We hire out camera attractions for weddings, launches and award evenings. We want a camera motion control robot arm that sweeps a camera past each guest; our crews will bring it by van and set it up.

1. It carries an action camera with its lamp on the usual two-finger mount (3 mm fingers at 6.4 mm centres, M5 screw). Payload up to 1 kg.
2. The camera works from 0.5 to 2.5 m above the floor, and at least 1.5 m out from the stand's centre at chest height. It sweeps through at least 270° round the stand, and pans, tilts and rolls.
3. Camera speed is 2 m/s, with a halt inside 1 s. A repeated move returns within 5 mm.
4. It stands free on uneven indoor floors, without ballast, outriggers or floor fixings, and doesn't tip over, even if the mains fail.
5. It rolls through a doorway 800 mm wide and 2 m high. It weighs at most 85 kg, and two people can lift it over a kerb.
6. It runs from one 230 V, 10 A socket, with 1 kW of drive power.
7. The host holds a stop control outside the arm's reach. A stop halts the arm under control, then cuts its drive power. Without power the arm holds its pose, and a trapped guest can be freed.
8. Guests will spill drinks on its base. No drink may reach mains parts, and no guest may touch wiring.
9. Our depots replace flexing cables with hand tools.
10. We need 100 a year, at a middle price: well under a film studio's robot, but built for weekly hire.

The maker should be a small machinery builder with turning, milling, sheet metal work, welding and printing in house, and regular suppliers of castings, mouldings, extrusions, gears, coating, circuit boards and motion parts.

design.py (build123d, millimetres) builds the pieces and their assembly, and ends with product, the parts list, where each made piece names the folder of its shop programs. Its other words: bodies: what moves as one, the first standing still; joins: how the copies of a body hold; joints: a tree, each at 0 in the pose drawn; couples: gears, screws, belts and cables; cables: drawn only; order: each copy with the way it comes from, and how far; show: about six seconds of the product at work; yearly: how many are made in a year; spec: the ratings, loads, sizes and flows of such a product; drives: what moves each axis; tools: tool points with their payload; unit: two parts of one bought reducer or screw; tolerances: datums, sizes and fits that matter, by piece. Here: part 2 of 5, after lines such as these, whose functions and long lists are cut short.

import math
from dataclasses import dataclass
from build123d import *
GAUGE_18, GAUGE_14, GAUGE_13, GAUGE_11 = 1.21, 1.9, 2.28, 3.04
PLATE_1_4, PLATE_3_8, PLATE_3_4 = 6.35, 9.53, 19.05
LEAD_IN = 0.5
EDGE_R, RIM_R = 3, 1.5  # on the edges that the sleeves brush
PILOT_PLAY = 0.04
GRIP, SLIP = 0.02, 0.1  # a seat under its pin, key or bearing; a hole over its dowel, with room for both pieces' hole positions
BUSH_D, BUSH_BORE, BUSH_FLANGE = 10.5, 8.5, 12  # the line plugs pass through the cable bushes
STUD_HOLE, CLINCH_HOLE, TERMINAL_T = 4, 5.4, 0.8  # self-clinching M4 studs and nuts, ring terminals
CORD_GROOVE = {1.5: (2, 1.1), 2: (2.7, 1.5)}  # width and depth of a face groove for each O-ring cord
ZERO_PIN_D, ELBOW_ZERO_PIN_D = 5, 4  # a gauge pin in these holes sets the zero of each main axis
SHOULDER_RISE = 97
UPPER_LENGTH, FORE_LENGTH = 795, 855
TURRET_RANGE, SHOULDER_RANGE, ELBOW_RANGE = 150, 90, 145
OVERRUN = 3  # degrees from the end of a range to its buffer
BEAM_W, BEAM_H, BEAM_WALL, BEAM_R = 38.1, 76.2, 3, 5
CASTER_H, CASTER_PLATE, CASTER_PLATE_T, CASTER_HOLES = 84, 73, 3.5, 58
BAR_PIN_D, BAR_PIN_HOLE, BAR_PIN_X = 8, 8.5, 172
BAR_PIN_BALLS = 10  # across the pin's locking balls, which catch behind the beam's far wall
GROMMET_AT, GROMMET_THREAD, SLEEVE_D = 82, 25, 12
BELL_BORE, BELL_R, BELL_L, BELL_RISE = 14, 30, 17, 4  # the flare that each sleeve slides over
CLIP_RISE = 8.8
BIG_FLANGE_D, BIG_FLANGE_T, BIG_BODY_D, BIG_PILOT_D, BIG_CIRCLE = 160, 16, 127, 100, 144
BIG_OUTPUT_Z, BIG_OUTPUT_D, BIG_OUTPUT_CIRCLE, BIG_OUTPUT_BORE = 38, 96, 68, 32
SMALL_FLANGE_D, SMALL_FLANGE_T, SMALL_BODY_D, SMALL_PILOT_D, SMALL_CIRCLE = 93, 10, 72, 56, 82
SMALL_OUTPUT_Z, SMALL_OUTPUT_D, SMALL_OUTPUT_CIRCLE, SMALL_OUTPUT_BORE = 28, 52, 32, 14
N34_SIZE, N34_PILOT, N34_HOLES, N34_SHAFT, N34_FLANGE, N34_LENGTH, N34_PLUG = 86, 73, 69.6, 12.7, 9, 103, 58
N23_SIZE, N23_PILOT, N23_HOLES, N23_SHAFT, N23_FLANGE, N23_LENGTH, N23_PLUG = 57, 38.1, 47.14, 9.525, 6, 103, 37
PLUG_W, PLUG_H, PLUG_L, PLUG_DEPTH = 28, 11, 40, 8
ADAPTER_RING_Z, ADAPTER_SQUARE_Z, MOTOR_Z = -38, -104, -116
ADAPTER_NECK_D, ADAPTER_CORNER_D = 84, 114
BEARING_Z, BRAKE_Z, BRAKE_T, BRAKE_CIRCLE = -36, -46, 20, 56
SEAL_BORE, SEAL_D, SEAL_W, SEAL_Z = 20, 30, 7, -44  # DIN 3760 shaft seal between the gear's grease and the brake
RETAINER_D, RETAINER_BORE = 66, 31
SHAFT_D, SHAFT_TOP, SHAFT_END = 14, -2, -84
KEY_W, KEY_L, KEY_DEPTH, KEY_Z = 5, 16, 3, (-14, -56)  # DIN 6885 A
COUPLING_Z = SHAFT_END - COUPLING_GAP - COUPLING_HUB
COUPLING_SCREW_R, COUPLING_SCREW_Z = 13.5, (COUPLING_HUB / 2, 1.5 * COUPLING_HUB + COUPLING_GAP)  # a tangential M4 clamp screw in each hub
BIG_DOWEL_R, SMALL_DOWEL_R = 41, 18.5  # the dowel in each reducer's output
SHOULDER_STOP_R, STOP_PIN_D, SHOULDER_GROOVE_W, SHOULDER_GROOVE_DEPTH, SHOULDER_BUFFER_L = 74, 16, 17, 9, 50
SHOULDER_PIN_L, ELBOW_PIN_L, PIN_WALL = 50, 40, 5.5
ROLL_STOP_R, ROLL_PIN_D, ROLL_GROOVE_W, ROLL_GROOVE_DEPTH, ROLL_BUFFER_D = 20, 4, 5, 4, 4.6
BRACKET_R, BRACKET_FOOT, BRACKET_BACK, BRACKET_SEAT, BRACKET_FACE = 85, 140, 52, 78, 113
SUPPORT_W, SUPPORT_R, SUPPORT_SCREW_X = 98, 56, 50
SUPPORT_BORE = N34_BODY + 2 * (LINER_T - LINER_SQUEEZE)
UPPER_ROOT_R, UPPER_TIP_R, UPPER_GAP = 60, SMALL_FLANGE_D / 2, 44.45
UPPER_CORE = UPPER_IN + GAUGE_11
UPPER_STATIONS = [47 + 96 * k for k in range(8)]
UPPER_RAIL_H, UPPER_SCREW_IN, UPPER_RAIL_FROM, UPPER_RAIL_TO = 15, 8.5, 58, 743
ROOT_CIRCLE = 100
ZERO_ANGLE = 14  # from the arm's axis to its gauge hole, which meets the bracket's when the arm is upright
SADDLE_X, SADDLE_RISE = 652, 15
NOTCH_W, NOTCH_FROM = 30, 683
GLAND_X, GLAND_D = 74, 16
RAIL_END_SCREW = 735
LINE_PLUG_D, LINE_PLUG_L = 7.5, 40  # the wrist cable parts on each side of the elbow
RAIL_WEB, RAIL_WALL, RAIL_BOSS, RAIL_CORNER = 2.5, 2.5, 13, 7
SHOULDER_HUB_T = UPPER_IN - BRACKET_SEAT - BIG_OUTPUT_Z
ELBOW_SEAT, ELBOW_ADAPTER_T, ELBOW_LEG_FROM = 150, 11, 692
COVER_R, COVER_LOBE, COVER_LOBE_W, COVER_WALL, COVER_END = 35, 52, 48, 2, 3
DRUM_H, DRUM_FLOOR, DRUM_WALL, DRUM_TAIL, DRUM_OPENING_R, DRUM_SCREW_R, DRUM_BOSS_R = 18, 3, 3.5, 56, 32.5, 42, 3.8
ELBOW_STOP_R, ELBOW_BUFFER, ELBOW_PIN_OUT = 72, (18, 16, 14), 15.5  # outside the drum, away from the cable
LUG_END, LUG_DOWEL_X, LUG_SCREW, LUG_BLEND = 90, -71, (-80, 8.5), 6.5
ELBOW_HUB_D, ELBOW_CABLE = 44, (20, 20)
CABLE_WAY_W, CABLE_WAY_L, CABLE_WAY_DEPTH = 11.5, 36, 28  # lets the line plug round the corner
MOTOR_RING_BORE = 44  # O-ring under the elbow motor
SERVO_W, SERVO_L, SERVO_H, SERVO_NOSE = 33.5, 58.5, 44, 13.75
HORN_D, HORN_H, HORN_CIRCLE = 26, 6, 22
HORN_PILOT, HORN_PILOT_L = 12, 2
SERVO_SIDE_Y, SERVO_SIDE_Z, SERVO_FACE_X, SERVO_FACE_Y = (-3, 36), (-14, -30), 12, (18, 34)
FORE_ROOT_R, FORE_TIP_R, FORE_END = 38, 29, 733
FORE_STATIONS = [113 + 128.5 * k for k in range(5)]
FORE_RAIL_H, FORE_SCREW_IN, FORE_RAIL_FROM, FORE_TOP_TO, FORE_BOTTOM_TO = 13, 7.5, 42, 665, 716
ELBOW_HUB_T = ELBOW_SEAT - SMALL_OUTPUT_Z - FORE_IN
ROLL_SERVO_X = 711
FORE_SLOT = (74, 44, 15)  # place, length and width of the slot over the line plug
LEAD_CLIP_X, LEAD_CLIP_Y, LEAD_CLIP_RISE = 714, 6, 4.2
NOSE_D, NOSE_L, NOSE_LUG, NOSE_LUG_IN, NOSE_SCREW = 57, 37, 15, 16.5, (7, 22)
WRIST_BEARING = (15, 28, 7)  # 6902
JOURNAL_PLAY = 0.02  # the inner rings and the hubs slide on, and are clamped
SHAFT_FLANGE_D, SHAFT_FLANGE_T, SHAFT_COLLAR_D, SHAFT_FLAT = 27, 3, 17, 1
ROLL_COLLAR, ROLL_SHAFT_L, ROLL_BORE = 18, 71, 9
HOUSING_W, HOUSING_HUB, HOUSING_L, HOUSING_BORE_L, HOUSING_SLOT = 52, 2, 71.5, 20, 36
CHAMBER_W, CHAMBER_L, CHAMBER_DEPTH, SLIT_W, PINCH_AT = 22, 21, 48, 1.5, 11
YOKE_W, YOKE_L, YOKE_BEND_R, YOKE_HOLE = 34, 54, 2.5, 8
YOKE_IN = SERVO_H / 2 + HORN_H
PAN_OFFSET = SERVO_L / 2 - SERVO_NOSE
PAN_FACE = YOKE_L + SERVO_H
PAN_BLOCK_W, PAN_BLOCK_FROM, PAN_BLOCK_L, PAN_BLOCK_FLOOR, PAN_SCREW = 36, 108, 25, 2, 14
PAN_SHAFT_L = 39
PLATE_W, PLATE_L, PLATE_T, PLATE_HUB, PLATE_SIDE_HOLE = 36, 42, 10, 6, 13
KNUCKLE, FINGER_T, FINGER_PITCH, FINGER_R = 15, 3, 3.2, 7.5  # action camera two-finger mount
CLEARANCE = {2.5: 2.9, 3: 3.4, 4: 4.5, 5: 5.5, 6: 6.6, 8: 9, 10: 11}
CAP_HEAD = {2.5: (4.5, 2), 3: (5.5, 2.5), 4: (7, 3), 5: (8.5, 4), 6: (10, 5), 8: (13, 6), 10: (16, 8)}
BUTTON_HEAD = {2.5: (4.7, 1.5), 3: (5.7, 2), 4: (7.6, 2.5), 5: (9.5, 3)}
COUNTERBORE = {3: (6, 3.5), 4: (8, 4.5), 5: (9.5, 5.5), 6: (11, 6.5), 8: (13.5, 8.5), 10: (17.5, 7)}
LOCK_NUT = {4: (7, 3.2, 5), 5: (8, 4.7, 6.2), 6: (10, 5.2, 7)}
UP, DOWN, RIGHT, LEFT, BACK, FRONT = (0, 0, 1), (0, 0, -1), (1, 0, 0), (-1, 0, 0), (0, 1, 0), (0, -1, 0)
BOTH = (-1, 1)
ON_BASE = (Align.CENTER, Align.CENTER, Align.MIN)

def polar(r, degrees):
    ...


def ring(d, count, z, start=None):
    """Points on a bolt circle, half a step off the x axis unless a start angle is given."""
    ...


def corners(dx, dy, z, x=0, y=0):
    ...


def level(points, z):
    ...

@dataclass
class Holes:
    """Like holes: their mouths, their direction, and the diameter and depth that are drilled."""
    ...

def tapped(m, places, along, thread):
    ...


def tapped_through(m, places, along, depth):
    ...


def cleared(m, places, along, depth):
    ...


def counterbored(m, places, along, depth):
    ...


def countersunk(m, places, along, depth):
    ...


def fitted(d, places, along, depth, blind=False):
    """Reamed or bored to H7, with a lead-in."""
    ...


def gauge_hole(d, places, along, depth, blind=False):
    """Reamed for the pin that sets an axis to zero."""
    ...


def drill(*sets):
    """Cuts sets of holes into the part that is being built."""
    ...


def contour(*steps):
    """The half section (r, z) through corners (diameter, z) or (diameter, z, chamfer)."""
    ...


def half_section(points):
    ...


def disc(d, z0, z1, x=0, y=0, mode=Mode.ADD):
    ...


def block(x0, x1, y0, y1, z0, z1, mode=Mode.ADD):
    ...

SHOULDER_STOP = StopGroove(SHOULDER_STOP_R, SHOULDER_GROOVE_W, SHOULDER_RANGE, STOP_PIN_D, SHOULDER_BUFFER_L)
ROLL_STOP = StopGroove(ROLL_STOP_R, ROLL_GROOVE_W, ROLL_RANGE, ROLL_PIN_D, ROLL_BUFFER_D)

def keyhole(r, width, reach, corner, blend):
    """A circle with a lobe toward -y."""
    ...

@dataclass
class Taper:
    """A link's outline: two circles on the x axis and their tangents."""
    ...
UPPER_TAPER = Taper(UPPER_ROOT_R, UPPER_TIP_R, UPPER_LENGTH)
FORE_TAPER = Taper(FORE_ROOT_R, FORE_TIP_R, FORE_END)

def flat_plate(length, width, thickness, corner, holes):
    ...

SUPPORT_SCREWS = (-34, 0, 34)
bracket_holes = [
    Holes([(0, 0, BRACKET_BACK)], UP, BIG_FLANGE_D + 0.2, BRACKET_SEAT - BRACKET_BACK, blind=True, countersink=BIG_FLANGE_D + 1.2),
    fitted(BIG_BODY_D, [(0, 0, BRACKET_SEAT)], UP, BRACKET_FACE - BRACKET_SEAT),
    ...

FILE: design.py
def make_shoulder_bracket(holes=bracket_holes):
    foot = Vector(BRACKET_FOOT / 2, -SHOULDER_RISE)
    x, y = polar(BRACKET_R, math.degrees(math.atan2(foot.Y, foot.X) + math.acos(BRACKET_R / foot.length)))
    with BuildPart() as bracket:
        with BuildSketch(Plane.XY.offset(BRACKET_BACK)):
            with BuildLine():
                Polyline((-x, y), (-foot.X, foot.Y), foot, (x, y))
                ThreePointArc((x, y), (0, BRACKET_R), (-x, y))
            make_face()
        extrude(amount=BRACKET_FACE - BRACKET_BACK)
        fillet(bracket.edges().group_by(Axis.Z)[0], EDGE_R)
        fillet(bracket.edges().group_by(Axis.Z)[-1], RIM_R)
        with BuildSketch(Plane.XY.offset(BRACKET_FACE)):
            add(SHOULDER_STOP.outline(90))
        extrude(amount=-SHOULDER_GROOVE_DEPTH, mode=Mode.SUBTRACT)
        drill(*holes)
    return bracket.part


# The adapter closes the gear's grease room: an O-ring round the reducer's pilot, and a shaft seal behind the bearing
ADAPTER_RING_D, ADAPTER_RING_FLOOR = BIG_PILOT_D + 2 * CORD_GROOVE[2][0], -BIG_FLANGE_T - CORD_GROOVE[2][1]
ADAPTER_SECTION = contour(
    (N34_PILOT, MOTOR_Z, LEAD_IN), (ADAPTER_CORNER_D, MOTOR_Z, LEAD_IN), (ADAPTER_CORNER_D, ADAPTER_SQUARE_Z),
    (ADAPTER_NECK_D, ADAPTER_SQUARE_Z), (ADAPTER_NECK_D, ADAPTER_RING_Z), (BIG_FLANGE_D - 0.2, ADAPTER_RING_Z, LEAD_IN),
    (BIG_FLANGE_D - 0.2, -BIG_FLANGE_T, LEAD_IN), (ADAPTER_RING_D, -BIG_FLANGE_T), (ADAPTER_RING_D, ADAPTER_RING_FLOOR), (BIG_PILOT_D, ADAPTER_RING_FLOOR, 0.3),
    (BIG_PILOT_D, -22), (70, -22), (70, BEARING_Z + 10), (35 - GRIP, BEARING_Z + 10, LEAD_IN), (35 - GRIP, BEARING_Z),
    (SEAL_D - GRIP, BEARING_Z, LEAD_IN), (SEAL_D - GRIP, SEAL_Z), (24, SEAL_Z), (24, BRAKE_Z), (N34_PILOT, BRAKE_Z),
)
adapter_screw_holes = counterbored(8, ring(BIG_CIRCLE, 8, ADAPTER_RING_Z), UP, -BIG_FLANGE_T - ADAPTER_RING_Z)
adapter_brake_holes = cleared(4, ring(BRAKE_CIRCLE, 3, BEARING_Z + 10, 90), DOWN, BEARING_Z + 10 - BRAKE_Z)
retainer_threads = tapped(4, ring(BRAKE_CIRCLE, 3, BEARING_Z + 10, 30), DOWN, 8)
# Two ports in the side lie in line with the coupling's clamp screws, for a straight torque driver; the one underneath passes the brake's lead
PORT_D, LEAD_PORT_Z = 8, -76
PORT_X = -math.sqrt((ADAPTER_NECK_D / 2) ** 2 - (COUPLING_SCREW_R - PORT_D / 2) ** 2)
adapter_holes = [
    adapter_screw_holes,
    adapter_brake_holes,
    retainer_threads,
    tapped_through(5, corners(N34_HOLES, N34_HOLES, MOTOR_Z), UP, ADAPTER_SQUARE_Z - MOTOR_Z),
    Holes([(0, -ADAPTER_NECK_D / 2, LEAD_PORT_Z)], BACK, PORT_D, 7),
    Holes([(PORT_X, COUPLING_SCREW_R, COUPLING_Z + z) for z in COUPLING_SCREW_Z], RIGHT, PORT_D, 10),
]


def make_motor_adapter(holes=adapter_holes):
    with BuildPart() as adapter:
        revolve(half_section(ADAPTER_SECTION), Axis.Z)
        with BuildSketch(Plane.XY.offset(MOTOR_Z)):
            Circle(ADAPTER_CORNER_D)
            Rectangle(N34_SIZE, N34_SIZE, mode=Mode.SUBTRACT)
        extrude(amount=ADAPTER_SQUARE_Z - MOTOR_Z, mode=Mode.SUBTRACT)
        drill(*holes)
    return adapter.part


def make_bearing_retainer():
    """Holds the input bearing against the wave generator's pull"""
    with BuildPart() as retainer:
        with BuildSketch():
            Circle(RETAINER_D / 2)
            with PolarLocations(RETAINER_D / 2, 3, 90):
                SlotCenterToCenter(RETAINER_D - BRAKE_CIRCLE, 9, mode=Mode.SUBTRACT)  # the brake's screws seal on the adapter itself
        extrude(amount=GAUGE_13)
        drill(Holes([(0, 0, 0)], UP, RETAINER_BORE, GAUGE_13), cleared(4, level(retainer_threads.places, 0), UP, GAUGE_13))
    return retainer.part


SEAL_TRACK_END = BRAKE_Z + 0.5
INPUT_SHAFT_SECTION = contour(
    (0, SHAFT_END), (SHAFT_D - 0.02, SHAFT_END, LEAD_IN), (SHAFT_D - 0.02, SEAL_TRACK_END), (SEAL_BORE, SEAL_TRACK_END), (SEAL_BORE, BEARING_Z, LEAD_IN), (17, BEARING_Z),
    (17, BEARING_Z + 9.5, LEAD_IN), (SHAFT_D - 0.02, BEARING_Z + 9.5), (SHAFT_D - 0.02, SHAFT_TOP, LEAD_IN), (0, SHAFT_TOP),
)
input_shaft_holes = [tapped(5, [(0, 0, SHAFT_TOP)], DOWN, 11)]


def make_input_shaft(holes=input_shaft_holes):
    with BuildPart() as shaft:
        revolve(half_section(INPUT_SHAFT_SECTION), Axis.Z)
        with BuildSketch(Plane.YZ.offset(SHAFT_D / 2 - KEY_DEPTH)), Locations(*[(0, z) for z in KEY_Z]):
            SlotOverall(KEY_L, KEY_W - GRIP, rotation=90)
        extrude(amount=KEY_DEPTH, mode=Mode.SUBTRACT)
        drill(*holes)
    return shaft.part


SUPPORT_DROP = SHOULDER_RISE + PLATE_3_4
support_screw_holes = countersunk(6, [(x, PLATE_3_4 / 2 - SUPPORT_DROP, 0) for x in SUPPORT_SCREWS], UP, PLATE_3_8)
support_holes = [support_screw_holes, tapped(4, [(s * SUPPORT_SCREW_X, 0, PLATE_3_8 / 2) for s in BOTH], FRONT, 8)]


def make_motor_support(holes=support_holes):
    with BuildPart() as support:
        with BuildSketch() as outline:
            Circle(SUPPORT_R)
            Rectangle(SUPPORT_W, SUPPORT_DROP, align=(Align.CENTER, Align.MAX))
            fillet([v for v in outline.vertices() if -SUPPORT_R < v.Y < -1], 30)
            Rectangle(3 * SUPPORT_R, 2 * SUPPORT_R, align=(Align.CENTER, Align.MIN), mode=Mode.SUBTRACT)
            Circle(SUPPORT_BORE / 2, mode=Mode.SUBTRACT)
            with Locations((0, -N34_PLUG)):
                RectangleRounded(PLUG_W + 12, PLUG_H + 5, 4, mode=Mode.SUBTRACT)
        extrude(amount=PLATE_3_8)
        drill(*holes)
    return support.part


STRAP_EAR = 14
strap_screw_holes = cleared(4, [(s * SUPPORT_SCREW_X, STRAP_EAR, PLATE_3_8 / 2) for s in BOTH], FRONT, STRAP_EAR)


def make_motor_strap(holes=(strap_screw_holes,)):
    with BuildPart() as strap:
        with BuildSketch():
            Circle(SUPPORT_R)
            Circle(SUPPORT_BORE / 2, mode=Mode.SUBTRACT)
            Rectangle(3 * SUPPORT_R, 2 * SUPPORT_R, align=(Align.CENTER, Align.MAX), mode=Mode.SUBTRACT)
            with Locations(*[(s * (SUPPORT_SCREW_X + 15), STRAP_EAR + 25) for s in BOTH]):
                RectangleRounded(40, 50, 1.5, mode=Mode.SUBTRACT)
        extrude(amount=PLATE_3_8)
        drill(*holes)
    return strap.part


# ---------------------------------------------------------------- upper arm
def hub_section(d, thickness, pilot, bore):
    """A spacer from a reducer's output to a link, with a pilot into each"""
    pilot -= PILOT_PLAY
    return contour((bore, -3), (pilot, -3, LEAD_IN), (pilot, 0), (d, 0, LEAD_IN), (d, thickness, LEAD_IN), (pilot, thickness), (pilot, thickness + 8, LEAD_IN), (bore, thickness + 8))


SHOULDER_HUB_SECTION = hub_section(BIG_OUTPUT_D, SHOULDER_HUB_T, BIG_OUTPUT_BORE, 22)
HUB_SCREWS = ring(BIG_OUTPUT_CIRCLE, 8, 0, 0)
SHOULDER_DOWEL = polar(BIG_DOWEL_R, 22.5)
shoulder_hub_holes = [cleared(10, level(HUB_SCREWS, SHOULDER_HUB_T), DOWN, SHOULDER_HUB_T), cleared(6, [(*SHOULDER_DOWEL, SHOULDER_HUB_T)], DOWN, SHOULDER_HUB_T)]


def make_shoulder_hub():
    with BuildPart() as hub:
        revolve(half_section(SHOULDER_HUB_SECTION), Axis.Z)
        drill(*shoulder_hub_holes)
    return hub.part


def root_screws(z):
    return UPPER_TAPER.points(UPPER_STATIONS[:1], UPPER_SCREW_IN, z)


LEG_SCREWS = [(702, s * 23.5) for s in BOTH]
DRUM_SCREWS = [polar(DRUM_SCREW_R, a) for a in (-90, 0, 90)]
LUG_SCREWS = [(LUG_SCREW[0], s * LUG_SCREW[1]) for s in BOTH]
DRUM_DOWELS = {4: polar(DRUM_SCREW_R, 45), 6: (LUG_DOWEL_X, 0)}  # by diameter: they set block, plate and drum to each other, and the thick one takes the stop's blow
DRUM_CABLE_D = BUSH_D + 0.5
SHOULDER_ZERO, ELBOW_ZERO = polar(SHOULDER_STOP_R, ZERO_ANGLE), polar(DRUM_SCREW_R, -45)
plate_dowel_holes = [Holes([(UPPER_LENGTH + x, y, 0)], UP, d + SLIP, GAUGE_11, fit=True) for d, (x, y) in DRUM_DOWELS.items()]
plate_zero_hole = cleared(ZERO_PIN_D, [(*SHOULDER_ZERO, 0)], UP, GAUGE_11)
saddle_screw_hole = cleared(5, [(SADDLE_X, 0, 0)], UP, GAUGE_11)
outer_screw_holes = cleared(5, UPPER_TAPER.points(UPPER_STATIONS, UPPER_SCREW_IN, GAUGE_11) + ring(ROOT_CIRCLE, 8, GAUGE_11), DOWN, GAUGE_11)
inner_screw_holes = cleared(5, UPPER_TAPER.points(UPPER_STATIONS, UPPER_SCREW_IN, 0) + level(LEG_SCREWS, 0), UP, GAUGE_11)


def make_upper_outer_plate():
    with BuildPart() as plate:
        with BuildSketch():
            add(UPPER_TAPER.outline(UPPER_RAIL_TO))
            with Locations((NOTCH_FROM, 0)):
                RectangleRounded(100, NOTCH_W, 5, align=(Align.MIN, Align.CENTER), mode=Mode.SUBTRACT)
        extrude(amount=GAUGE_11)
        fillet(plate.edges().group_by(Axis.Z)[-1], RIM_R)  # the arm sleeve slides over this rim
        drill(outer_screw_holes, plate_zero_hole, Holes(HUB_SCREWS, UP, COUNTERBORE[10][0], GAUGE_11))
    return plate.part


def make_upper_inner_plate():
    with BuildPart() as plate:
        extrude(UPPER_TAPER.outline(), GAUGE_11, dir=UP)
        drill(
            inner_screw_holes,
            cleared(10, HUB_SCREWS, UP, GAUGE_11),
            cleared(3, [(UPPER_LENGTH + x, y, 0) for x, y in DRUM_SCREWS], UP, GAUGE_11),
            Holes([(0, 0, 0)], UP, BIG_OUTPUT_BORE + 0.5, GAUGE_11),
            Holes([(SHOULDER_STOP_R, 0, 0)], UP, STOP_PIN_D + 0.5, GAUGE_11),
            cleared(6, [(*SHOULDER_DOWEL, 0)], UP, GAUGE_11),
            cleared(5, [(UPPER_LENGTH + x, y, 0) for x, y in LUG_SCREWS], UP, GAUGE_11),
            saddle_screw_hole,
            plate_zero_hole,
            *plate_dowel_holes,
            Holes([(UPPER_LENGTH, 0, 0)], UP, SMALL_OUTPUT_D + 4, GAUGE_11),
            Holes([(UPPER_LENGTH - DRUM_TAIL, 0, 0)], UP, BUSH_D, GAUGE_11),
        )
    return plate.part


def rail_holes(stations, width, height, inset):
    """Threads for both side plates in each boss, and the small hole that pins it in the drilling jig."""
    return [
        Holes([(x, 0, height) for x in stations], DOWN, 3, height),
        tapped(5, [(x, -width / 2, inset) for x in stations], BACK, 10.5),
        tapped(5, [(x, width / 2, inset) for x in stations], FRONT, 10.5),
    ]


def link_rail(start, end, width, height, stations, holes, slot=None, open_end=False):
    """The edge of a link: a bar pocketed from inside between its screw bosses."""
    starts = [start + RAIL_WALL] + [x + RAIL_BOSS / 2 for x in stations]
    ends = [x - RAIL_BOSS / 2 for x in stations] + [end + 2 * RAIL_CORNER if open_end else end - RAIL_WALL]
    with BuildPart() as rail:
        block(start, end, -width / 2, width / 2, 0, height)
        with BuildSketch(Plane.XY.offset(RAIL_WEB)):
            for a, b in zip(starts, ends):
                if b - a > 4 * RAIL_CORNER:
                    with Locations(((a + b) / 2, 0)):
                        RectangleRounded(b - a, width - 2 * RAIL_WALL, RAIL_CORNER)
        extrude(amount=height, mode=Mode.SUBTRACT)
        if slot:
            with BuildSketch(), Locations((slot[0], 0)):
                SlotOverall(*slot[1:])
            extrude(amount=RAIL_WEB, mode=Mode.SUBTRACT)
        drill(*holes)
    return rail.part


rail_end_hole = counterbored(5, [(RAIL_END_SCREW, 0, 0)], UP, UPPER_RAIL_H)
upper_rail_holes = [*rail_holes(UPPER_STATIONS[1:], UPPER_GAP, UPPER_RAIL_H, UPPER_SCREW_IN), rail_end_hole]
gland_rail_holes = [*upper_rail_holes, Holes([(GLAND_X, 0, RAIL_WEB)], DOWN, GLAND_D + 0.5, RAIL_WEB)]


def make_upper_rail(holes=upper_rail_holes):
    return link_rail(UPPER_RAIL_FROM, UPPER_RAIL_TO, UPPER_GAP, UPPER_RAIL_H, UPPER_STATIONS[1:], holes)


def make_upper_gland_rail(holes=gland_rail_holes):
    return make_upper_rail(holes)


root_hub_holes = counterbored(10, level(HUB_SCREWS, UPPER_GAP), DOWN, UPPER_GAP)
upper_root_holes = [
    fitted(BIG_OUTPUT_BORE, [(0, 0, 0)], UP, UPPER_GAP),
    root_hub_holes,
    fitted(STOP_PIN_D - GRIP, [(SHOULDER_STOP_R, 0, 0)], UP, UPPER_GAP),
    fitted(6 - GRIP, [(*SHOULDER_DOWEL, 0)], UP, 10, blind=True),
    gauge_hole(ZERO_PIN_D, [(*SHOULDER_ZERO, 0)], UP, UPPER_GAP),
    tapped(5, root_screws(0), UP, 10.5),
    tapped(5, root_screws(UPPER_GAP) + ring(ROOT_CIRCLE, 8, UPPER_GAP), DOWN, 10.5),
    *[Holes([(*UPPER_TAPER.point(UPPER_STATIONS[0], 0, side), UPPER_GAP / 2)], UPPER_TAPER.inward(side), 3, 6, blind=True) for side in BOTH],
]


def make_upper_root_block(holes=upper_root_holes):
    nose = STOP_PIN_D / 2 + PIN_WALL
    with BuildPart() as root:
        with BuildSketch() as outline:
            add(UPPER_TAPER.outline(UPPER_RAIL_FROM - 0.8))
            with Locations((0, -nose)):  # holds the stop pin and the gauge hole
                RectangleRounded(SHOULDER_STOP_R + nose, nose + SHOULDER_ZERO[1] + 2 * ZERO_PIN_D, 12, align=(Align.MIN, Align.MIN))
            fillet([v for v in outline.vertices() if abs(v.Y) < UPPER_ROOT_R / 2 and 0 < v.X < SHOULDER_STOP_R - 1], 10)
        extrude(amount=UPPER_GAP)
        drill(*holes)
    return root.part


# ---------------------------------------------------------------- elbow
ELBOW_RING_T = ELBOW_SEAT - UPPER_CORE
elbow_block_holes = [
    fitted(SMALL_BODY_D, [(UPPER_LENGTH, 0, ELBOW_RING_T)], DOWN, ELBOW_RING_T),
    tapped(5, [(UPPER_LENGTH + x, y, z) for x, y, z in ring(SMALL_CIRCLE, 8, ELBOW_RING_T)], DOWN, 10.5),
    tapped(5, level(LEG_SCREWS, 0) + [(UPPER_LENGTH + x, y, 0) for x, y in LUG_SCREWS], UP, 10.5),
    tapped(3, [(UPPER_LENGTH + x, y, 0) for x, y in DRUM_SCREWS], UP, 9),
    Holes([(UPPER_LENGTH - DRUM_TAIL, 0, 0)], UP, DRUM_CABLE_D, ELBOW_RING_T),
    *[fitted(d - GRIP, [(UPPER_LENGTH + x, y, 0)], UP, 10, blind=True) for d, (x, y) in DRUM_DOWELS.items()],
    *[tapped(5, [(*UPPER_TAPER.point(RAIL_END_SCREW, UPPER_RAIL_H, side), UPPER_GAP / 2)], UPPER_TAPER.inward(side), 12) for side in BOTH],
]


def elbow_end(start):
    """The upper arm's round end, from x = start."""
    with BuildSketch() as sketch:
        add(UPPER_TAPER.outline())
        with Locations((start, 0)):
            Rectangle(2 * UPPER_LENGTH, 4 * UPPER_ROOT_R, align=(Align.MAX, Align.CENTER), mode=Mode.SUBTRACT)
    return sketch.sketch


def make_elbow_block(holes=elbow_block_holes):
    """The reducer's seat, with two legs that fill the arm between its plates; both rails are screwed against them."""
    with BuildSketch() as tongue:
        Polygon(*[UPPER_TAPER.point(x, UPPER_RAIL_H, side) for x, side in ((ELBOW_LEG_FROM, 1), (ELBOW_LEG_FROM, -1), (UPPER_LENGTH, -1), (UPPER_LENGTH, 1))], align=None)
    with BuildPart() as elbow:
        with BuildSketch() as outline:
            add(tongue.sketch)
            add(elbow_end(UPPER_RAIL_TO + 8))
            fillet([v for v in outline.vertices() if abs(v.X - UPPER_RAIL_TO - 8) < 0.01 and abs(v.Y) < 40], 7)
        extrude(amount=ELBOW_RING_T)
        with BuildSketch():
            add(tongue.sketch)
            with Locations((UPPER_RAIL_TO - 2, 0)):
                Rectangle(100, 100, align=(Align.MIN, Align.CENTER), mode=Mode.SUBTRACT)
            Rectangle(2 * UPPER_LENGTH, NOTCH_W + 1, mode=Mode.SUBTRACT)
        extrude(amount=UPPER_GAP)
        drill(*holes)
    return elbow.part


elbow_screw_holes = cleared(5, [(UPPER_LENGTH + x, y, z) for x, y, z in ring(SMALL_CIRCLE, 8, ELBOW_ADAPTER_T)], DOWN, ELBOW_ADAPTER_T)
elbow_adapter_holes = [
    elbow_screw_holes,
    Holes([(UPPER_LENGTH, 0, 0)], UP, SMALL_PILOT_D + 2 * CORD_GROOVE[1.5][0], CORD_GROOVE[1.5][1], blind=True),  # O-ring round the reducer's pilot
    fitted(SMALL_PILOT_D, [(UPPER_LENGTH, 0, CORD_GROOVE[1.5][1])], UP, 3.5 - CORD_GROOVE[1.5][1], blind=True),
    fitted(N23_PILOT, [(UPPER_LENGTH, 0, 3.5)], UP, ELBOW_ADAPTER_T - 3.5),
    tapped_through(4, corners(N23_HOLES, N23_HOLES, ELBOW_ADAPTER_T, UPPER_LENGTH), DOWN, ELBOW_ADAPTER_T),
]


def make_elbow_adapter(holes=elbow_adapter_holes):
    with BuildPart() as adapter:
        extrude(elbow_end(UPPER_RAIL_TO + 1.5), ELBOW_ADAPTER_T, dir=UP)
        with BuildSketch(Plane.XY.offset(ELBOW_ADAPTER_T)), Locations((UPPER_LENGTH, 0)):
            Circle(MOTOR_RING_BORE / 2 + CORD_GROOVE[2][0])
            Circle(MOTOR_RING_BORE / 2, mode=Mode.SUBTRACT)
        extrude(amount=-CORD_GROOVE[2][1], mode=Mode.SUBTRACT)
        drill(*holes)
    return adapter.part


COVER_SCREWS = [(s * 15, -36) for s in BOTH]
cover_screw_holes = cleared(3, level(COVER_SCREWS, -N23_LENGTH - COVER_END), UP, COVER_END)


def make_elbow_cover():
    """In the motor's coordinates: open at its face, closed behind it."""
    with BuildPart() as cover:
        extrude(keyhole(COVER_R, COVER_LOBE_W, COVER_LOBE, 8, 25), N23_LENGTH + COVER_END, dir=DOWN)
        fillet(cover.edges().group_by(Axis.Z)[0], 2)
        inside = keyhole(COVER_R - COVER_WALL, COVER_LOBE_W - 2 * COVER_WALL, COVER_LOBE - COVER_WALL, 8 - COVER_WALL, 25 + COVER_WALL)
        extrude(inside, N23_LENGTH, dir=DOWN, mode=Mode.SUBTRACT)
        block(-COVER_R, COVER_R, -COVER_LOBE, COVER_R, -0.5, 0, Mode.SUBTRACT)  # stands clear of the arm
        half = N23_SIZE / 2 + 0.6
        block(-half, half, -half, half, -N23_FLANGE - 5, 0, Mode.SUBTRACT)  # clears the motor's flange and its screws
        with BuildSketch(Plane.XZ.offset(COVER_LOBE + 1)):
            SlotOverall(68, 14, rotation=90)  # the cable comes in here
        extrude(amount=-6, mode=Mode.SUBTRACT)
        drill(cover_screw_holes)
    return cover.part


drum_screw_holes = counterbored(3, level(DRUM_SCREWS, 0), UP, DRUM_H)
lug_screw_holes = counterbored(5, level(LUG_SCREWS, 0), UP, DRUM_H)
drum_holes = [
    drum_screw_holes,
    lug_screw_holes,
    gauge_hole(ELBOW_ZERO_PIN_D, [(*ELBOW_ZERO, 0)], UP, 8, blind=True),
    Holes([(0, 0, DRUM_FLOOR)], DOWN, 2 * DRUM_OPENING_R, DRUM_FLOOR, countersink=2 * DRUM_OPENING_R + 2),
    *[fitted(d + SLIP, [(*p, DRUM_H)], DOWN, 9, blind=True) for d, p in DRUM_DOWELS.items()],
]
LUG_FLANK = STOP_PIN_D / 2 + ELBOW_BUFFER[1]


def past_stop(side, out, past):
    """So far outward from where the forearm's pin touches a buffer, and so far on along its way."""
    return Rot(0, 0, side * (ELBOW_RANGE + OVERRUN)) * Pos(ELBOW_STOP_R + out, side * past, 0)


def make_elbow_drum(holes=drum_holes):
    """The slack turns of the wrist cable lie on its floor, between the links. The forearm's pin runs outside its wall, and meets the lug on its tail."""
    half = ELBOW_BUFFER[0] / 2
    flank = [tuple(past_stop(1, out, LUG_FLANK).position)[:2] for out in (-3 * half, half + 1)] + [(-LUG_END, LUG_SCREW[1] + 4)]
    bosses = [*DRUM_SCREWS, DRUM_DOWELS[4], ELBOW_ZERO]
    with BuildPart() as drum:
        with BuildSketch() as outline:
            add(Taper(UPPER_TIP_R, 12, DRUM_TAIL).outline(), rotation=180)
            Polygon(*flank, *[(x, -y) for x, y in flank[::-1]], align=None)
            fillet([v for v in outline.vertices() if -ELBOW_STOP_R < v.X < -DRUM_TAIL], LUG_BLEND)
        extrude(amount=DRUM_H)
        with BuildSketch(Plane.XY.offset(DRUM_FLOOR)) as room:
            add(Taper(UPPER_TIP_R - DRUM_WALL, 12 - DRUM_WALL, DRUM_TAIL).outline(), rotation=180)
            with Locations(*bosses):
                Circle(DRUM_BOSS_R, mode=Mode.SUBTRACT)
            fillet([v for v in room.vertices() if min(math.dist((v.X, v.Y), p) for p in bosses) < 5 and math.hypot(v.X, v.Y) > DRUM_SCREW_R], 3.5)
        extrude(amount=DRUM_H, mode=Mode.SUBTRACT)
        drill(*holes)
    return drum.part


ELBOW_HUB_SECTION = hub_section(ELBOW_HUB_D, ELBOW_HUB_T, SMALL_OUTPUT_BORE, 8)
elbow_hub_holes = [cleared(6, ring(SMALL_OUTPUT_CIRCLE, 8, ELBOW_HUB_T), DOWN, ELBOW_HUB_T), fitted(4 - GRIP, [(-SMALL_DOWEL_R, 0, ELBOW_HUB_T)], DOWN, ELBOW_HUB_T)]


def make_elbow_hub():
    with BuildPart() as hub:
        revolve(half_section(ELBOW_HUB_SECTION), Axis.Z)
        drill(*elbow_hub_holes)
    return hub.part


# ---------------------------------------------------------------- forearm
FORE_SCREWS = FORE_TAPER.points(FORE_STATIONS, FORE_SCREW_IN, 0)
TIP_SCREWS = [(FORE_END - NOSE_SCREW[0], s * NOSE_SCREW[1]) for s in BOTH]
ROLL_SERVO_SCREWS = [(ROLL_SERVO_X + z, SERVO_SIDE_Y[0]) for z in SERVO_SIDE_Z]
fore_hub_holes = cleared(6, ring(SMALL_OUTPUT_CIRCLE, 8, 0), UP, GAUGE_11)
fore_plate_holes = [
    fore_hub_holes,
    cleared(5, FORE_SCREWS + level(TIP_SCREWS, 0), UP, GAUGE_11),
    cleared(2.5, level(ROLL_SERVO_SCREWS, 0), UP, GAUGE_11),
    cleared(ELBOW_ZERO_PIN_D, [(*ELBOW_ZERO, 0)], UP, GAUGE_11),
]


def make_forearm_outer_plate(holes=fore_plate_holes):
    with BuildPart() as plate:
        extrude(FORE_TAPER.outline(FORE_END - 0.5), GAUGE_11, dir=UP)
        drill(*holes)
    return plate.part


def make_forearm_inner_plate():
    passes = [((0, 0), SMALL_OUTPUT_BORE + 0.5), ((ELBOW_STOP_R, 0), STOP_PIN_D + 0.5), (ELBOW_CABLE, BUSH_D), ((-SMALL_DOWEL_R, 0), CLEARANCE[4])]
    return make_forearm_outer_plate(fore_plate_holes + [Holes([(*p, 0)], UP, d, GAUGE_11) for p, d in passes])


fore_rail_holes = rail_holes(FORE_STATIONS, SERVO_W, FORE_RAIL_H, FORE_SCREW_IN)


def make_forearm_top_rail(holes=fore_rail_holes):
    return link_rail(FORE_RAIL_FROM, FORE_TOP_TO, SERVO_W, FORE_RAIL_H, FORE_STATIONS, holes, slot=FORE_SLOT)


def make_forearm_bottom_rail(holes=fore_rail_holes):
    return link_rail(FORE_RAIL_FROM, FORE_BOTTOM_TO, SERVO_W, FORE_RAIL_H, FORE_STATIONS, holes, open_end=True)


fore_root_holes = [
    fitted(SMALL_OUTPUT_BORE, [(0, 0, SERVO_W)], DOWN, SERVO_W),
    cleared(6, ring(SMALL_OUTPUT_CIRCLE, 8, SERVO_W), DOWN, SERVO_W),
    fitted(STOP_PIN_D - GRIP, [(ELBOW_STOP_R, 0, SERVO_W)], DOWN, SERVO_W),
    fitted(4 + SLIP, [(-SMALL_DOWEL_R, 0, SERVO_W)], DOWN, 11, blind=True),
    gauge_hole(ELBOW_ZERO_PIN_D, [(*ELBOW_ZERO, SERVO_W)], DOWN, SERVO_W),
]


def make_forearm_root_block(holes=fore_root_holes):
    with BuildPart() as root:
        with BuildSketch() as outline:
            add(FORE_TAPER.outline(FORE_RAIL_FROM - 0.6))
            SlotCenterPoint((ELBOW_STOP_R / 2, 0), (ELBOW_STOP_R, 0), STOP_PIN_D + 2 * PIN_WALL)  # holds the stop pin
            fillet([v for v in outline.vertices() if abs(v.Y) < STOP_PIN_D and 0 < v.X < ELBOW_STOP_R - 1], 8.2)
        extrude(amount=SERVO_W)
        with BuildSketch(Plane.XY.offset(SERVO_W)), Locations((ELBOW_CABLE[0] + CABLE_WAY_L / 2, ELBOW_CABLE[1])):
            SlotCenterToCenter(CABLE_WAY_L, CABLE_WAY_W)  # the wrist cable's way
        extrude(amount=-CABLE_WAY_DEPTH, mode=Mode.SUBTRACT)
        drill(*holes)
    return root.part


# ---------------------------------------------------------------- wrist
BORE_6902, OUTSIDE_6902, WIDTH_6902 = WRIST_BEARING
NOSE_FLOOR = 2
nose_holes = [
    fitted(OUTSIDE_6902 - GRIP, [(0, 0, NOSE_L)], DOWN, NOSE_L - NOSE_FLOOR, blind=True),
    Holes([(0, 0, NOSE_FLOOR)], DOWN, 24, NOSE_FLOOR),
    *[tapped(5, [(s * SERVO_W / 2, t * NOSE_SCREW[1], -NOSE_SCREW[0]) for t in BOTH], (-s, 0, 0), 10.5) for s in BOTH],
]

def make_nose(holes=nose_holes):
    """Carries the roll bearings; its two lugs lie between the forearm's plates."""
    with BuildPart() as nose:
        disc(NOSE_D, 0, NOSE_L)
        chamfer(nose.edges().group_by(Axis.Z)[-1], 2)
        with BuildSketch():
            Rectangle(SERVO_W, NOSE_D)
            Rectangle(NOSE_D, 2 * NOSE_LUG_IN, mode=Mode.SUBTRACT)
        extrude(amount=-NOSE_LUG)
        with BuildSketch(Plane.XY.offset(NOSE_L)):
            add(ROLL_STOP.outline())
        extrude(amount=-ROLL_GROOVE_DEPTH, mode=Mode.SUBTRACT)
        drill(*holes)
    return nose.part


SPACER_RING_L = NOSE_L - NOSE_FLOOR - 2 * WIDTH_6902
SPACER_RING_SECTION = contour((24, 0), (OUTSIDE_6902 - 0.1, 0, 0.3), (OUTSIDE_6902 - 0.1, SPACER_RING_L, 0.3), (24, SPACER_RING_L))
INNER_SPACER_SECTION = contour((BORE_6902 + 0.5, 0), (18.5, 0, 0.3), (18.5, SPACER_RING_L, 0.3), (BORE_6902 + 0.5, SPACER_RING_L))


def make_bearing_spacer(outline=SPACER_RING_SECTION):
    with BuildPart() as spacer:
        revolve(half_section(outline), Axis.Z)
    return spacer.part


def make_inner_spacer():
    return make_bearing_spacer(INNER_SPACER_SECTION)


def horn_shaft_section(collar, length, bore):
    pilot, journal = HORN_PILOT - JOURNAL_PLAY, BORE_6902 - JOURNAL_PLAY
    return contour(
        (bore, -HORN_PILOT_L), (pilot, -HORN_PILOT_L, 0.3), (pilot, 0), (SHAFT_FLANGE_D, 0, 0.3), (SHAFT_FLANGE_D, SHAFT_FLANGE_T, 0.3),
        (SHAFT_COLLAR_D, SHAFT_FLANGE_T), (SHAFT_COLLAR_D, collar), (journal, collar), (journal, length, LEAD_IN), (bore, length),
    )


def horn_shaft(section, flat, holes):
    """A flanged shaft with a pilot into a servo's horn, and a flat for a set screw"""
    with BuildPart() as shaft:
        revolve(half_section(section), Axis.Z)
        block(-10, 10, BORE_6902 / 2 - SHAFT_FLAT, 10, *flat, Mode.SUBTRACT)
        drill(*holes)
    return shaft.part


horn_screw_holes = cleared(2.5, ring(HORN_CIRCLE, 4, SHAFT_FLANGE_T, 0), DOWN, SHAFT_FLANGE_T)
ROLL_SHAFT_SECTION = horn_shaft_section(ROLL_COLLAR, ROLL_SHAFT_L, ROLL_BORE)
roll_shaft_holes = [horn_screw_holes]
PAN_COLLAR = PAN_BLOCK_FROM + PAN_BLOCK_L - PAN_BLOCK_FLOOR - WIDTH_6902 - PAN_FACE - HORN_H
PAN_SHAFT_SECTION = horn_shaft_section(PAN_COLLAR, PAN_SHAFT_L, 0)
pan_shaft_holes = [horn_screw_holes, tapped(5, [(0, 0, PAN_SHAFT_L)], DOWN, 10)]
ROLL_FLAT = (ROLL_SHAFT_L - 13, ROLL_SHAFT_L - 3)  # the land at its end keeps the wrist on if the set screw slackens
PAN_FLAT = (PAN_SHAFT_L - 7, PAN_SHAFT_L)


def make_roll_shaft(holes=roll_shaft_holes):
    return horn_shaft(ROLL_SHAFT_SECTION, ROLL_FLAT, holes)


def make_pan_shaft(holes=pan_shaft_holes):
    return horn_shaft(PAN_SHAFT_SECTION, PAN_FLAT, holes)


PITCH_REACH = FORE_LENGTH - FORE_END - NOSE_L
HOUSING_LEG = (HOUSING_W - SERVO_H) / 2
housing_screw_holes = [
    countersunk(2.5, [(s * HOUSING_W / 2, t * SERVO_FACE_X, PITCH_REACH - y) for t in BOTH for y in SERVO_FACE_Y], (-s, 0, 0), HOUSING_LEG) for s in BOTH
]
housing_set_hole = tapped_through(4, [(0, -SERVO_W / 2, PINCH_AT)], BACK, SERVO_W / 2 - 7)
pinch_hole = Holes([(HOUSING_W / 2, PINCH_AT, PINCH_AT)], LEFT, CLEARANCE[5], HOUSING_W / 2, counterbore=(9, 12))
housing_holes = [
    fitted(BORE_6902, [(0, 0, 0)], UP, HOUSING_BORE_L + 2),
    fitted(ROLL_PIN_D - GRIP, [(ROLL_STOP_R, 0, HOUSING_HUB)], UP, 12, blind=True),
    pinch_hole,
    tapped(5, [(0, PINCH_AT, PINCH_AT)], LEFT, 13),
    housing_set_hole,
    *housing_screw_holes,
]


def make_pitch_housing(holes=housing_holes, chamber=True, slit=True):
    """A fork for the pitch servo, with a chamber for its plug. A pinch screw closes its slit on the roll shaft, and a set screw finds the flat."""
    with BuildPart() as housing:
        block(-HOUSING_W / 2, HOUSING_W / 2, -SERVO_W / 2, SERVO_W / 2, HOUSING_HUB, HOUSING_L)
        fillet(housing.edges().filter_by(Axis.Y).group_by(Axis.Z)[0], 3)
        disc(19, 0, HOUSING_HUB)
        with BuildSketch(Plane.XZ), Locations((0, HOUSING_SLOT)):
            RectangleRounded(SERVO_H, 2 * HOUSING_L, 4.2, align=(Align.CENTER, Align.MIN))
        extrude(amount=SERVO_W, both=True, mode=Mode.SUBTRACT)
        if chamber:
            with BuildSketch(Plane.YZ.offset(HOUSING_W / 2)), Locations((0, HOUSING_BORE_L)):
                RectangleRounded(CHAMBER_W, CHAMBER_L, 6.5, align=(Align.CENTER, Align.MIN))
            extrude(amount=-CHAMBER_DEPTH, mode=Mode.SUBTRACT)
        if slit:
            block(-SLIT_W / 2, SLIT_W / 2, BORE_6902 / 2 - 1, SERVO_W, 0, HOUSING_L, Mode.SUBTRACT)
        drill(*holes)
    return housing.part


YOKE_OUT = YOKE_IN + GAUGE_13
YOKE_PATTERN = [(x, s * 9.5) for x in (24, 40) for s in BOTH]
yoke_servo_holes = cleared(2.5, [(YOKE_L - GAUGE_13, s * SERVO_FACE_X, y - PAN_OFFSET) for s in BOTH for y in SERVO_FACE_Y], RIGHT, GAUGE_13)
yoke_leg_holes = [
    cleared(2.5, ring(HORN_CIRCLE, 8, YOKE_OUT, 0), DOWN, 2 * YOKE_OUT),
    Holes([(0, 0, YOKE_OUT)], DOWN, YOKE_HOLE, 2 * YOKE_OUT),
    Holes(level(YOKE_PATTERN, YOKE_OUT), DOWN, 2.5, 2 * YOKE_OUT),
]


def make_yoke():
    with BuildPart() as yoke:
        with BuildSketch(Plane.XZ), Locations((YOKE_L, 0)):
            RectangleRounded(3 * YOKE_L, 2 * YOKE_OUT, YOKE_BEND_R + GAUGE_13, align=(Align.MAX, Align.CENTER))
            with Locations((-GAUGE_13, 0)):
                RectangleRounded(3 * YOKE_L, 2 * YOKE_IN, YOKE_BEND_R, align=(Align.MAX, Align.CENTER), mode=Mode.SUBTRACT)
        extrude(amount=YOKE_W / 2, both=True)
        with BuildSketch():
            Circle(YOKE_W / 2)
            Rectangle(2 * YOKE_L, YOKE_W, align=(Align.MIN, Align.CENTER))
        extrude(amount=2 * YOKE_OUT, both=True, mode=Mode.INTERSECT)
        drill(yoke_servo_holes, *yoke_leg_holes)
    return yoke.part


# The pan side plates are drawn along the link (x) and from the pan axis along the servo (y)
PAN_BLOCK_SCREWS = [(x, s * PAN_SCREW) for x in (PAN_BLOCK_FROM + 4, PAN_BLOCK_FROM + PAN_BLOCK_L - 4) for s in BOTH]
PAN_SIDE_SCREWS = [(PAN_FACE + z, y) for z in SERVO_SIDE_Z for y in SERVO_SIDE_Y] + PAN_BLOCK_SCREWS


def make_pan_side_plate():
    top, end, far, half = YOKE_L + 1, PAN_BLOCK_FROM + PAN_BLOCK_L, SERVO_L - SERVO_NOSE, PAN_BLOCK_W / 2
    with BuildPart() as plate:
        with BuildSketch() as outline:
            Polygon((top, -half), (end, -half), (end, half), (PAN_FACE, far), (top, far), align=None)
            fillet(outline.vertices(), 2)
        extrude(amount=GAUGE_14)
        drill(cleared(2.5, level(PAN_SIDE_SCREWS, 0), UP, GAUGE_14), Holes([(PAN_BLOCK_FROM - 4, s * PAN_SCREW, 0) for s in BOTH], UP, 2, GAUGE_14))
    return plate.part


pan_block_holes = [
    fitted(OUTSIDE_6902 - GRIP, [(0, 0, 0)], UP, PAN_BLOCK_L - PAN_BLOCK_FLOOR, blind=True),
    Holes([(0, 0, PAN_BLOCK_L - PAN_BLOCK_FLOOR)], UP, 24, PAN_BLOCK_FLOOR),
    *[tapped(2.5, [(s * SERVO_W / 2, y, x - PAN_BLOCK_FROM) for x, y in PAN_BLOCK_SCREWS], (-s, 0, 0), 5) for s in BOTH],
]


def make_pan_block(holes=pan_block_holes):
    return flat_plate(SERVO_W, PAN_BLOCK_W, PAN_BLOCK_L, 1, holes)


HOLDER_SCREWS = [(s * 14, 0) for s in BOTH]
PLATE_BORE_L, PLATE_SET_Z = 12.5, -6.5
plate_screw_hole = countersunk(5, [(0, 0, 0)], DOWN, PLATE_T + PLATE_HUB - PLATE_BORE_L)
plate_set_hole = tapped_through(3, [(0, PLATE_W / 2, PLATE_SET_Z)], FRONT, PLATE_W / 2 - 7)
camera_plate_holes = [
    fitted(BORE_6902, [(0, 0, -PLATE_T - PLATE_HUB)], UP, PLATE_BORE_L, blind=True),
    plate_screw_hole,
    plate_set_hole,
    tapped_through(3, level(HOLDER_SCREWS, 0), DOWN, PLATE_T),
    *[tapped(3, [(s * PLATE_L / 2, t * PLATE_SIDE_HOLE, -PLATE_T / 2) for t in BOTH], (-s, 0, 0), 6) for s in BOTH],
]


def make_camera_plate(holes=camera_plate_holes):
    """The tool flange, its face at z = 0."""
    with BuildPart() as plate:
        with BuildSketch():
            RectangleRounded(PLATE_L, PLATE_W, 2)
        extrude(amount=-PLATE_T)
        disc(19, -PLATE_T - PLATE_HUB, -PLATE_T)
        drill(*holes)
    return plate.part


HOLDER_T = 5
PRONG_OUT = 2 * FINGER_PITCH + FINGER_T / 2 + 0.1
holder_screw_holes = cleared(3, level(HOLDER_SCREWS, HOLDER_T), DOWN, HOLDER_T)


def fingers(offsets, thickness, reach):
    """Fingers of an action camera mount round the y axis, from z = reach; added to the part being built."""
    with BuildSketch(Plane.XZ) as finger:
        Circle(FINGER_R)
        with Locations((0, reach / 2)):
            Rectangle(2 * FINGER_R, abs(reach))
        Circle(CLEARANCE[5] / 2, mode=Mode.SUBTRACT)
    for y in offsets:
        extrude(finger.sketch.moved(Pos(0, y, 0)), thickness / 2, both=True)


def make_camera_holder():
    """Its origin is on the tilt screw."""
    with BuildPart() as holder:
        with BuildSketch(Plane.XY.offset(-KNUCKLE)):
            RectangleRounded(36, 2 * PRONG_OUT + 2, 4)
        extrude(amount=HOLDER_T)
        fingers([k * 2 * FINGER_PITCH for k in (-1, 0, 1)], FINGER_T + 0.2, HOLDER_T - KNUCKLE)
        with BuildSketch(Plane.XZ.offset(PRONG_OUT)):
            Circle(FINGER_R - 0.5)
            RegularPolygon(LOCK_NUT[5][0] / 2 + 0.1, 6, major_radius=False, mode=Mode.SUBTRACT)  # keeps the nut from turning
        extrude(amount=4.5)
        drill(cleared(3, level(HOLDER_SCREWS, -KNUCKLE), UP, HOLDER_T))
    return holder.part


# ---------------------------------------------------------------- bought: fasteners and bearings
def screw(m, length, head, key, socket):
    """A screw from the half section of its head; the head bears at z = 0."""
    tip = min(0.12 * m, 0.6)
    with BuildPart() as part:
        revolve(half_section([(0, -length), (m / 2 - tip, -length), (m / 2, tip - length), *head, (0, head[-1][1])]), Axis.Z)
        with BuildSketch(Plane.XY.offset(head[-1][1])):
            RegularPolygon(key / 2, 6, major_radius=False)
        extrude(amount=-socket, mode=Mode.SUBTRACT)
    return part.part


def make_cap_screw(m, length):
    d, key = CAP_HEAD[m]
    return screw(m, length, [(m / 2, 0), (d / 2, 0), (d / 2, 0.9 * m), (d / 2 - 0.09 * m, m)], key, 0.55 * m)


def make_button_screw(m, length):
    d, key = BUTTON_HEAD[m]
    return screw(m, length, [(m / 2, 0), (d / 2, 0), (d / 2, 0.08 * m), (0.45 * d, 0.22 * m), (0.2 * d, 0.55 * m)], key, 0.35 * m)


def make_countersunk_screw(m, length):
    return screw(m, length, [(m / 2, -0.62 * m), (1.12 * m, 0)], {2.5: 1.5, 4: 2.5, 5: 3, 6: 4}[m], 0.4 * m)


def make_set_screw(m, length):
    return screw(m, length, [(m / 2, 0)], m / 2, 0.55 * m)


def hexagon(across, height, bore=0):
    with BuildPart() as part:
        with BuildSketch():
            RegularPolygon(across / 2, 6, major_radius=False)
            if bore:
                Circle(bore / 2, mode=Mode.SUBTRACT)
        extrude(amount=height)
    return part.part


def turned(*steps):
    with BuildPart() as part:
        revolve(half_section(contour(*steps)), Axis.Z)
    return part.part


def make_hex_bolt():
    with BuildPart() as bolt:
        add(hexagon(13, 5.3))
        add(turned((0, -30), (8, -30, 0.6), (8, 0), (0, 0)))
    return bolt.part


def make_lock_nut(m):
    across, height, top = LOCK_NUT[m]
    with BuildPart() as nut:
        add(hexagon(across, height, m))
        add(turned((m, height), (0.94 * across, height), (0.8 * across, top), (m, top)))
    return nut.part


def make_clinch_nut():
    return turned((4, -0.9), (CLINCH_HOLE, -0.9), (CLINCH_HOLE, 0), (7.9, 0), (7.9, 2), (4, 2))


def make_clinch_stud():
    return turned((0, 0), (STUD_HOLE, 0), (STUD_HOLE, 12, 0.48), (0, 12))


def make_ring(bore, d, height):
    return turned((bore, 0), (d, 0), (d, height), (bore, height))


def make_dowel(d, length):
    return turned((0, 0), (d, 0, d / 10), (d, length, d / 10), (0, length))


def make_bar_pin():
    """Its head bears at z = 0."""
    return turned(
        (0, -44), (BAR_PIN_D, -44, 1), (BAR_PIN_D, -42), (BAR_PIN_BALLS, -41), (BAR_PIN_BALLS, -BEAM_W), (BAR_PIN_D, -BEAM_W),
        (BAR_PIN_D, 0), (16, 0), (16, 10, 1), (0, 10),
    )


def make_inner_ring(bore, d, width):
    return turned((bore, 0, 0.3), (bore + 0.32 * (d - bore), 0), (bore + 0.32 * (d - bore), width), (bore, width, 0.3))


def make_outer_ring(bore, d, width):
    return turned((bore + 0.33 * (d - bore), 0), (d, 0, 0.3), (d, width, 0.3), (bore + 0.33 * (d - bore), width))


def make_key(width, length):
    """DIN 6885 A, lying along z with its back at x = 0."""
    with BuildPart() as key:
        with BuildSketch(Plane.YZ):
            SlotOverall(length, width, rotation=90)
        extrude(amount=width)
    return key.part


def make_grommet(bore, hole, wall):
    return turned((bore, -2), (hole + 2, -2, 0.9), (hole + 2, 0), (hole, 0), (hole, wall), (hole + 6, wall), (hole + 6, wall + 2, 1), (bore, wall + 2))


def make_cable_bush():
    return turned((BUSH_BORE, -4, 0.3), (BUSH_D - 0.2, -4, 0.3), (BUSH_D - 0.2, 0), (BUSH_FLANGE, 0), (BUSH_FLANGE, 0.6), (BUSH_BORE, 0.6, 0.3))


def make_o_ring(bore, cord):
    with BuildPart() as o_ring:
        Torus((bore + cord) / 2, cord / 2)
    return o_ring.part


def make_shaft_seal():
    """Its lip faces up, toward the grease."""
    lip = SEAL_W - 2
    return turned((SEAL_BORE + 1, 0), (SEAL_D, 0, 0.5), (SEAL_D, SEAL_W), (SEAL_D - 3, SEAL_W), (SEAL_D - 3, 2), (SEAL_BORE + 4, 2), (SEAL_BORE + 4, lip + 1), (SEAL_BORE + 1, lip + 1), (SEAL_BORE, lip))


def make_sealing_cap(d, height):
    return turned((0, height - 1.5), (d - 3, height - 1.5), (d - 3, 0), (d, 0, 0.4), (d, height), (0, height))


def make_pad(size):
    with BuildPart() as pad:
        Box(*size, align=ON_BASE)
    return pad.part


def make_bell_bush():
    """Screwed into the cap, whose top is z = 0; the sleeve slides over its flare."""
    throat = BELL_RISE - BELL_L
    with BuildPart() as bush:
        add(turned((0, throat - 5), (GROMMET_THREAD - 3, throat - 5), (GROMMET_THREAD - 3, throat), (GROMMET_THREAD, throat, 1), (GROMMET_THREAD, 0), (28, 0), (28, BELL_RISE, 1), (0, BELL_RISE)))
        with BuildSketch(Plane.XZ), Locations((BELL_BORE / 2 + BELL_R, throat)):
            Circle(BELL_R)
        revolve(axis=Axis.Z, mode=Mode.INTERSECT)
    return bush.part


saddle_thread = tapped_through(5, [(0, 0, 0)], UP, 10)


def make_cable_saddle():
    """Its foot is on z = 0, its eye along x."""
    with BuildPart() as saddle:
        with BuildSketch(Plane.YZ):
            Rectangle(12, SADDLE_RISE, align=(Align.CENTER, Align.MIN))
            with Locations((0, SADDLE_RISE)):
                Circle(6)
                Circle(3.1, mode=Mode.SUBTRACT)
        extrude(amount=5, both=True)
        drill(saddle_thread)
    return saddle.part


PLUG_RISE = SHOULDER_RISE - N34_PLUG
CLAMP_STUD = 10


def make_sleeve_clamp():
    """A lined clip with its eye along x, on a post whose stud goes into z = 0."""
    with BuildPart() as clamp:
        add(hexagon(10, PLUG_RISE - SLEEVE_D / 2 - 1))
        add(turned((0, -CLAMP_STUD), (6, -CLAMP_STUD, 0.6), (6, 0), (0, 0)))
        with BuildSketch(Plane.YZ), Locations((0, PLUG_RISE)):
            Circle(SLEEVE_D / 2 + 3)
            Rectangle(SLEEVE_D + 16, 4)
            Circle(SLEEVE_D / 2 + 0.3, mode=Mode.SUBTRACT)
        extrude(amount=5, both=True)
    return clamp.part


def make_line_plug():
    """Plug and socket as one, round their cable"""
    half = LINE_PLUG_L / 2
    return turned((4, -half), (LINE_PLUG_D, -half, 1), (LINE_PLUG_D, 0, 0.3), (LINE_PLUG_D - 1, 0), (LINE_PLUG_D - 1, 1), (LINE_PLUG_D, 1, 0.3), (LINE_PLUG_D, half, 1), (4, half))


def make_lead_clip():
    """Adhesive foot on z = 0, with an eye along x."""
    with BuildPart() as clip:
        add(flat_plate(12, 12, 1.2, 1.5, []))
        with BuildSketch(Plane.YZ), Locations((0, LEAD_CLIP_RISE)):
            Circle(LEAD_CLIP_RISE - 0.3)
            Circle(2.6, mode=Mode.SUBTRACT)
        extrude(amount=2, both=True)
    return clip.part


def make_sleeve_clip():
    """Adhesive foot on z = 0, with an eye along y that closes on the sleeve."""
    with BuildPart() as clip:
        add(flat_plate(25, 25, 2, 2, []))
        with BuildSketch(Plane.XZ), Locations((0, CLIP_RISE)):
            Circle(SLEEVE_D / 2 + 2)
            Circle(SLEEVE_D / 2, mode=Mode.SUBTRACT)
        extrude(amount=5, both=True)
    return clip.part


# ---------------------------------------------------------------- bought: levelling caster
CASTER_RACE_Z, CASTER_FOOT_H, RATCHET_Z = 74, 9, 44
caster_holes = cleared(6, corners(CASTER_HOLES, CASTER_HOLES, CASTER_H - CASTER_PLATE_T), UP, CASTER_PLATE_T)
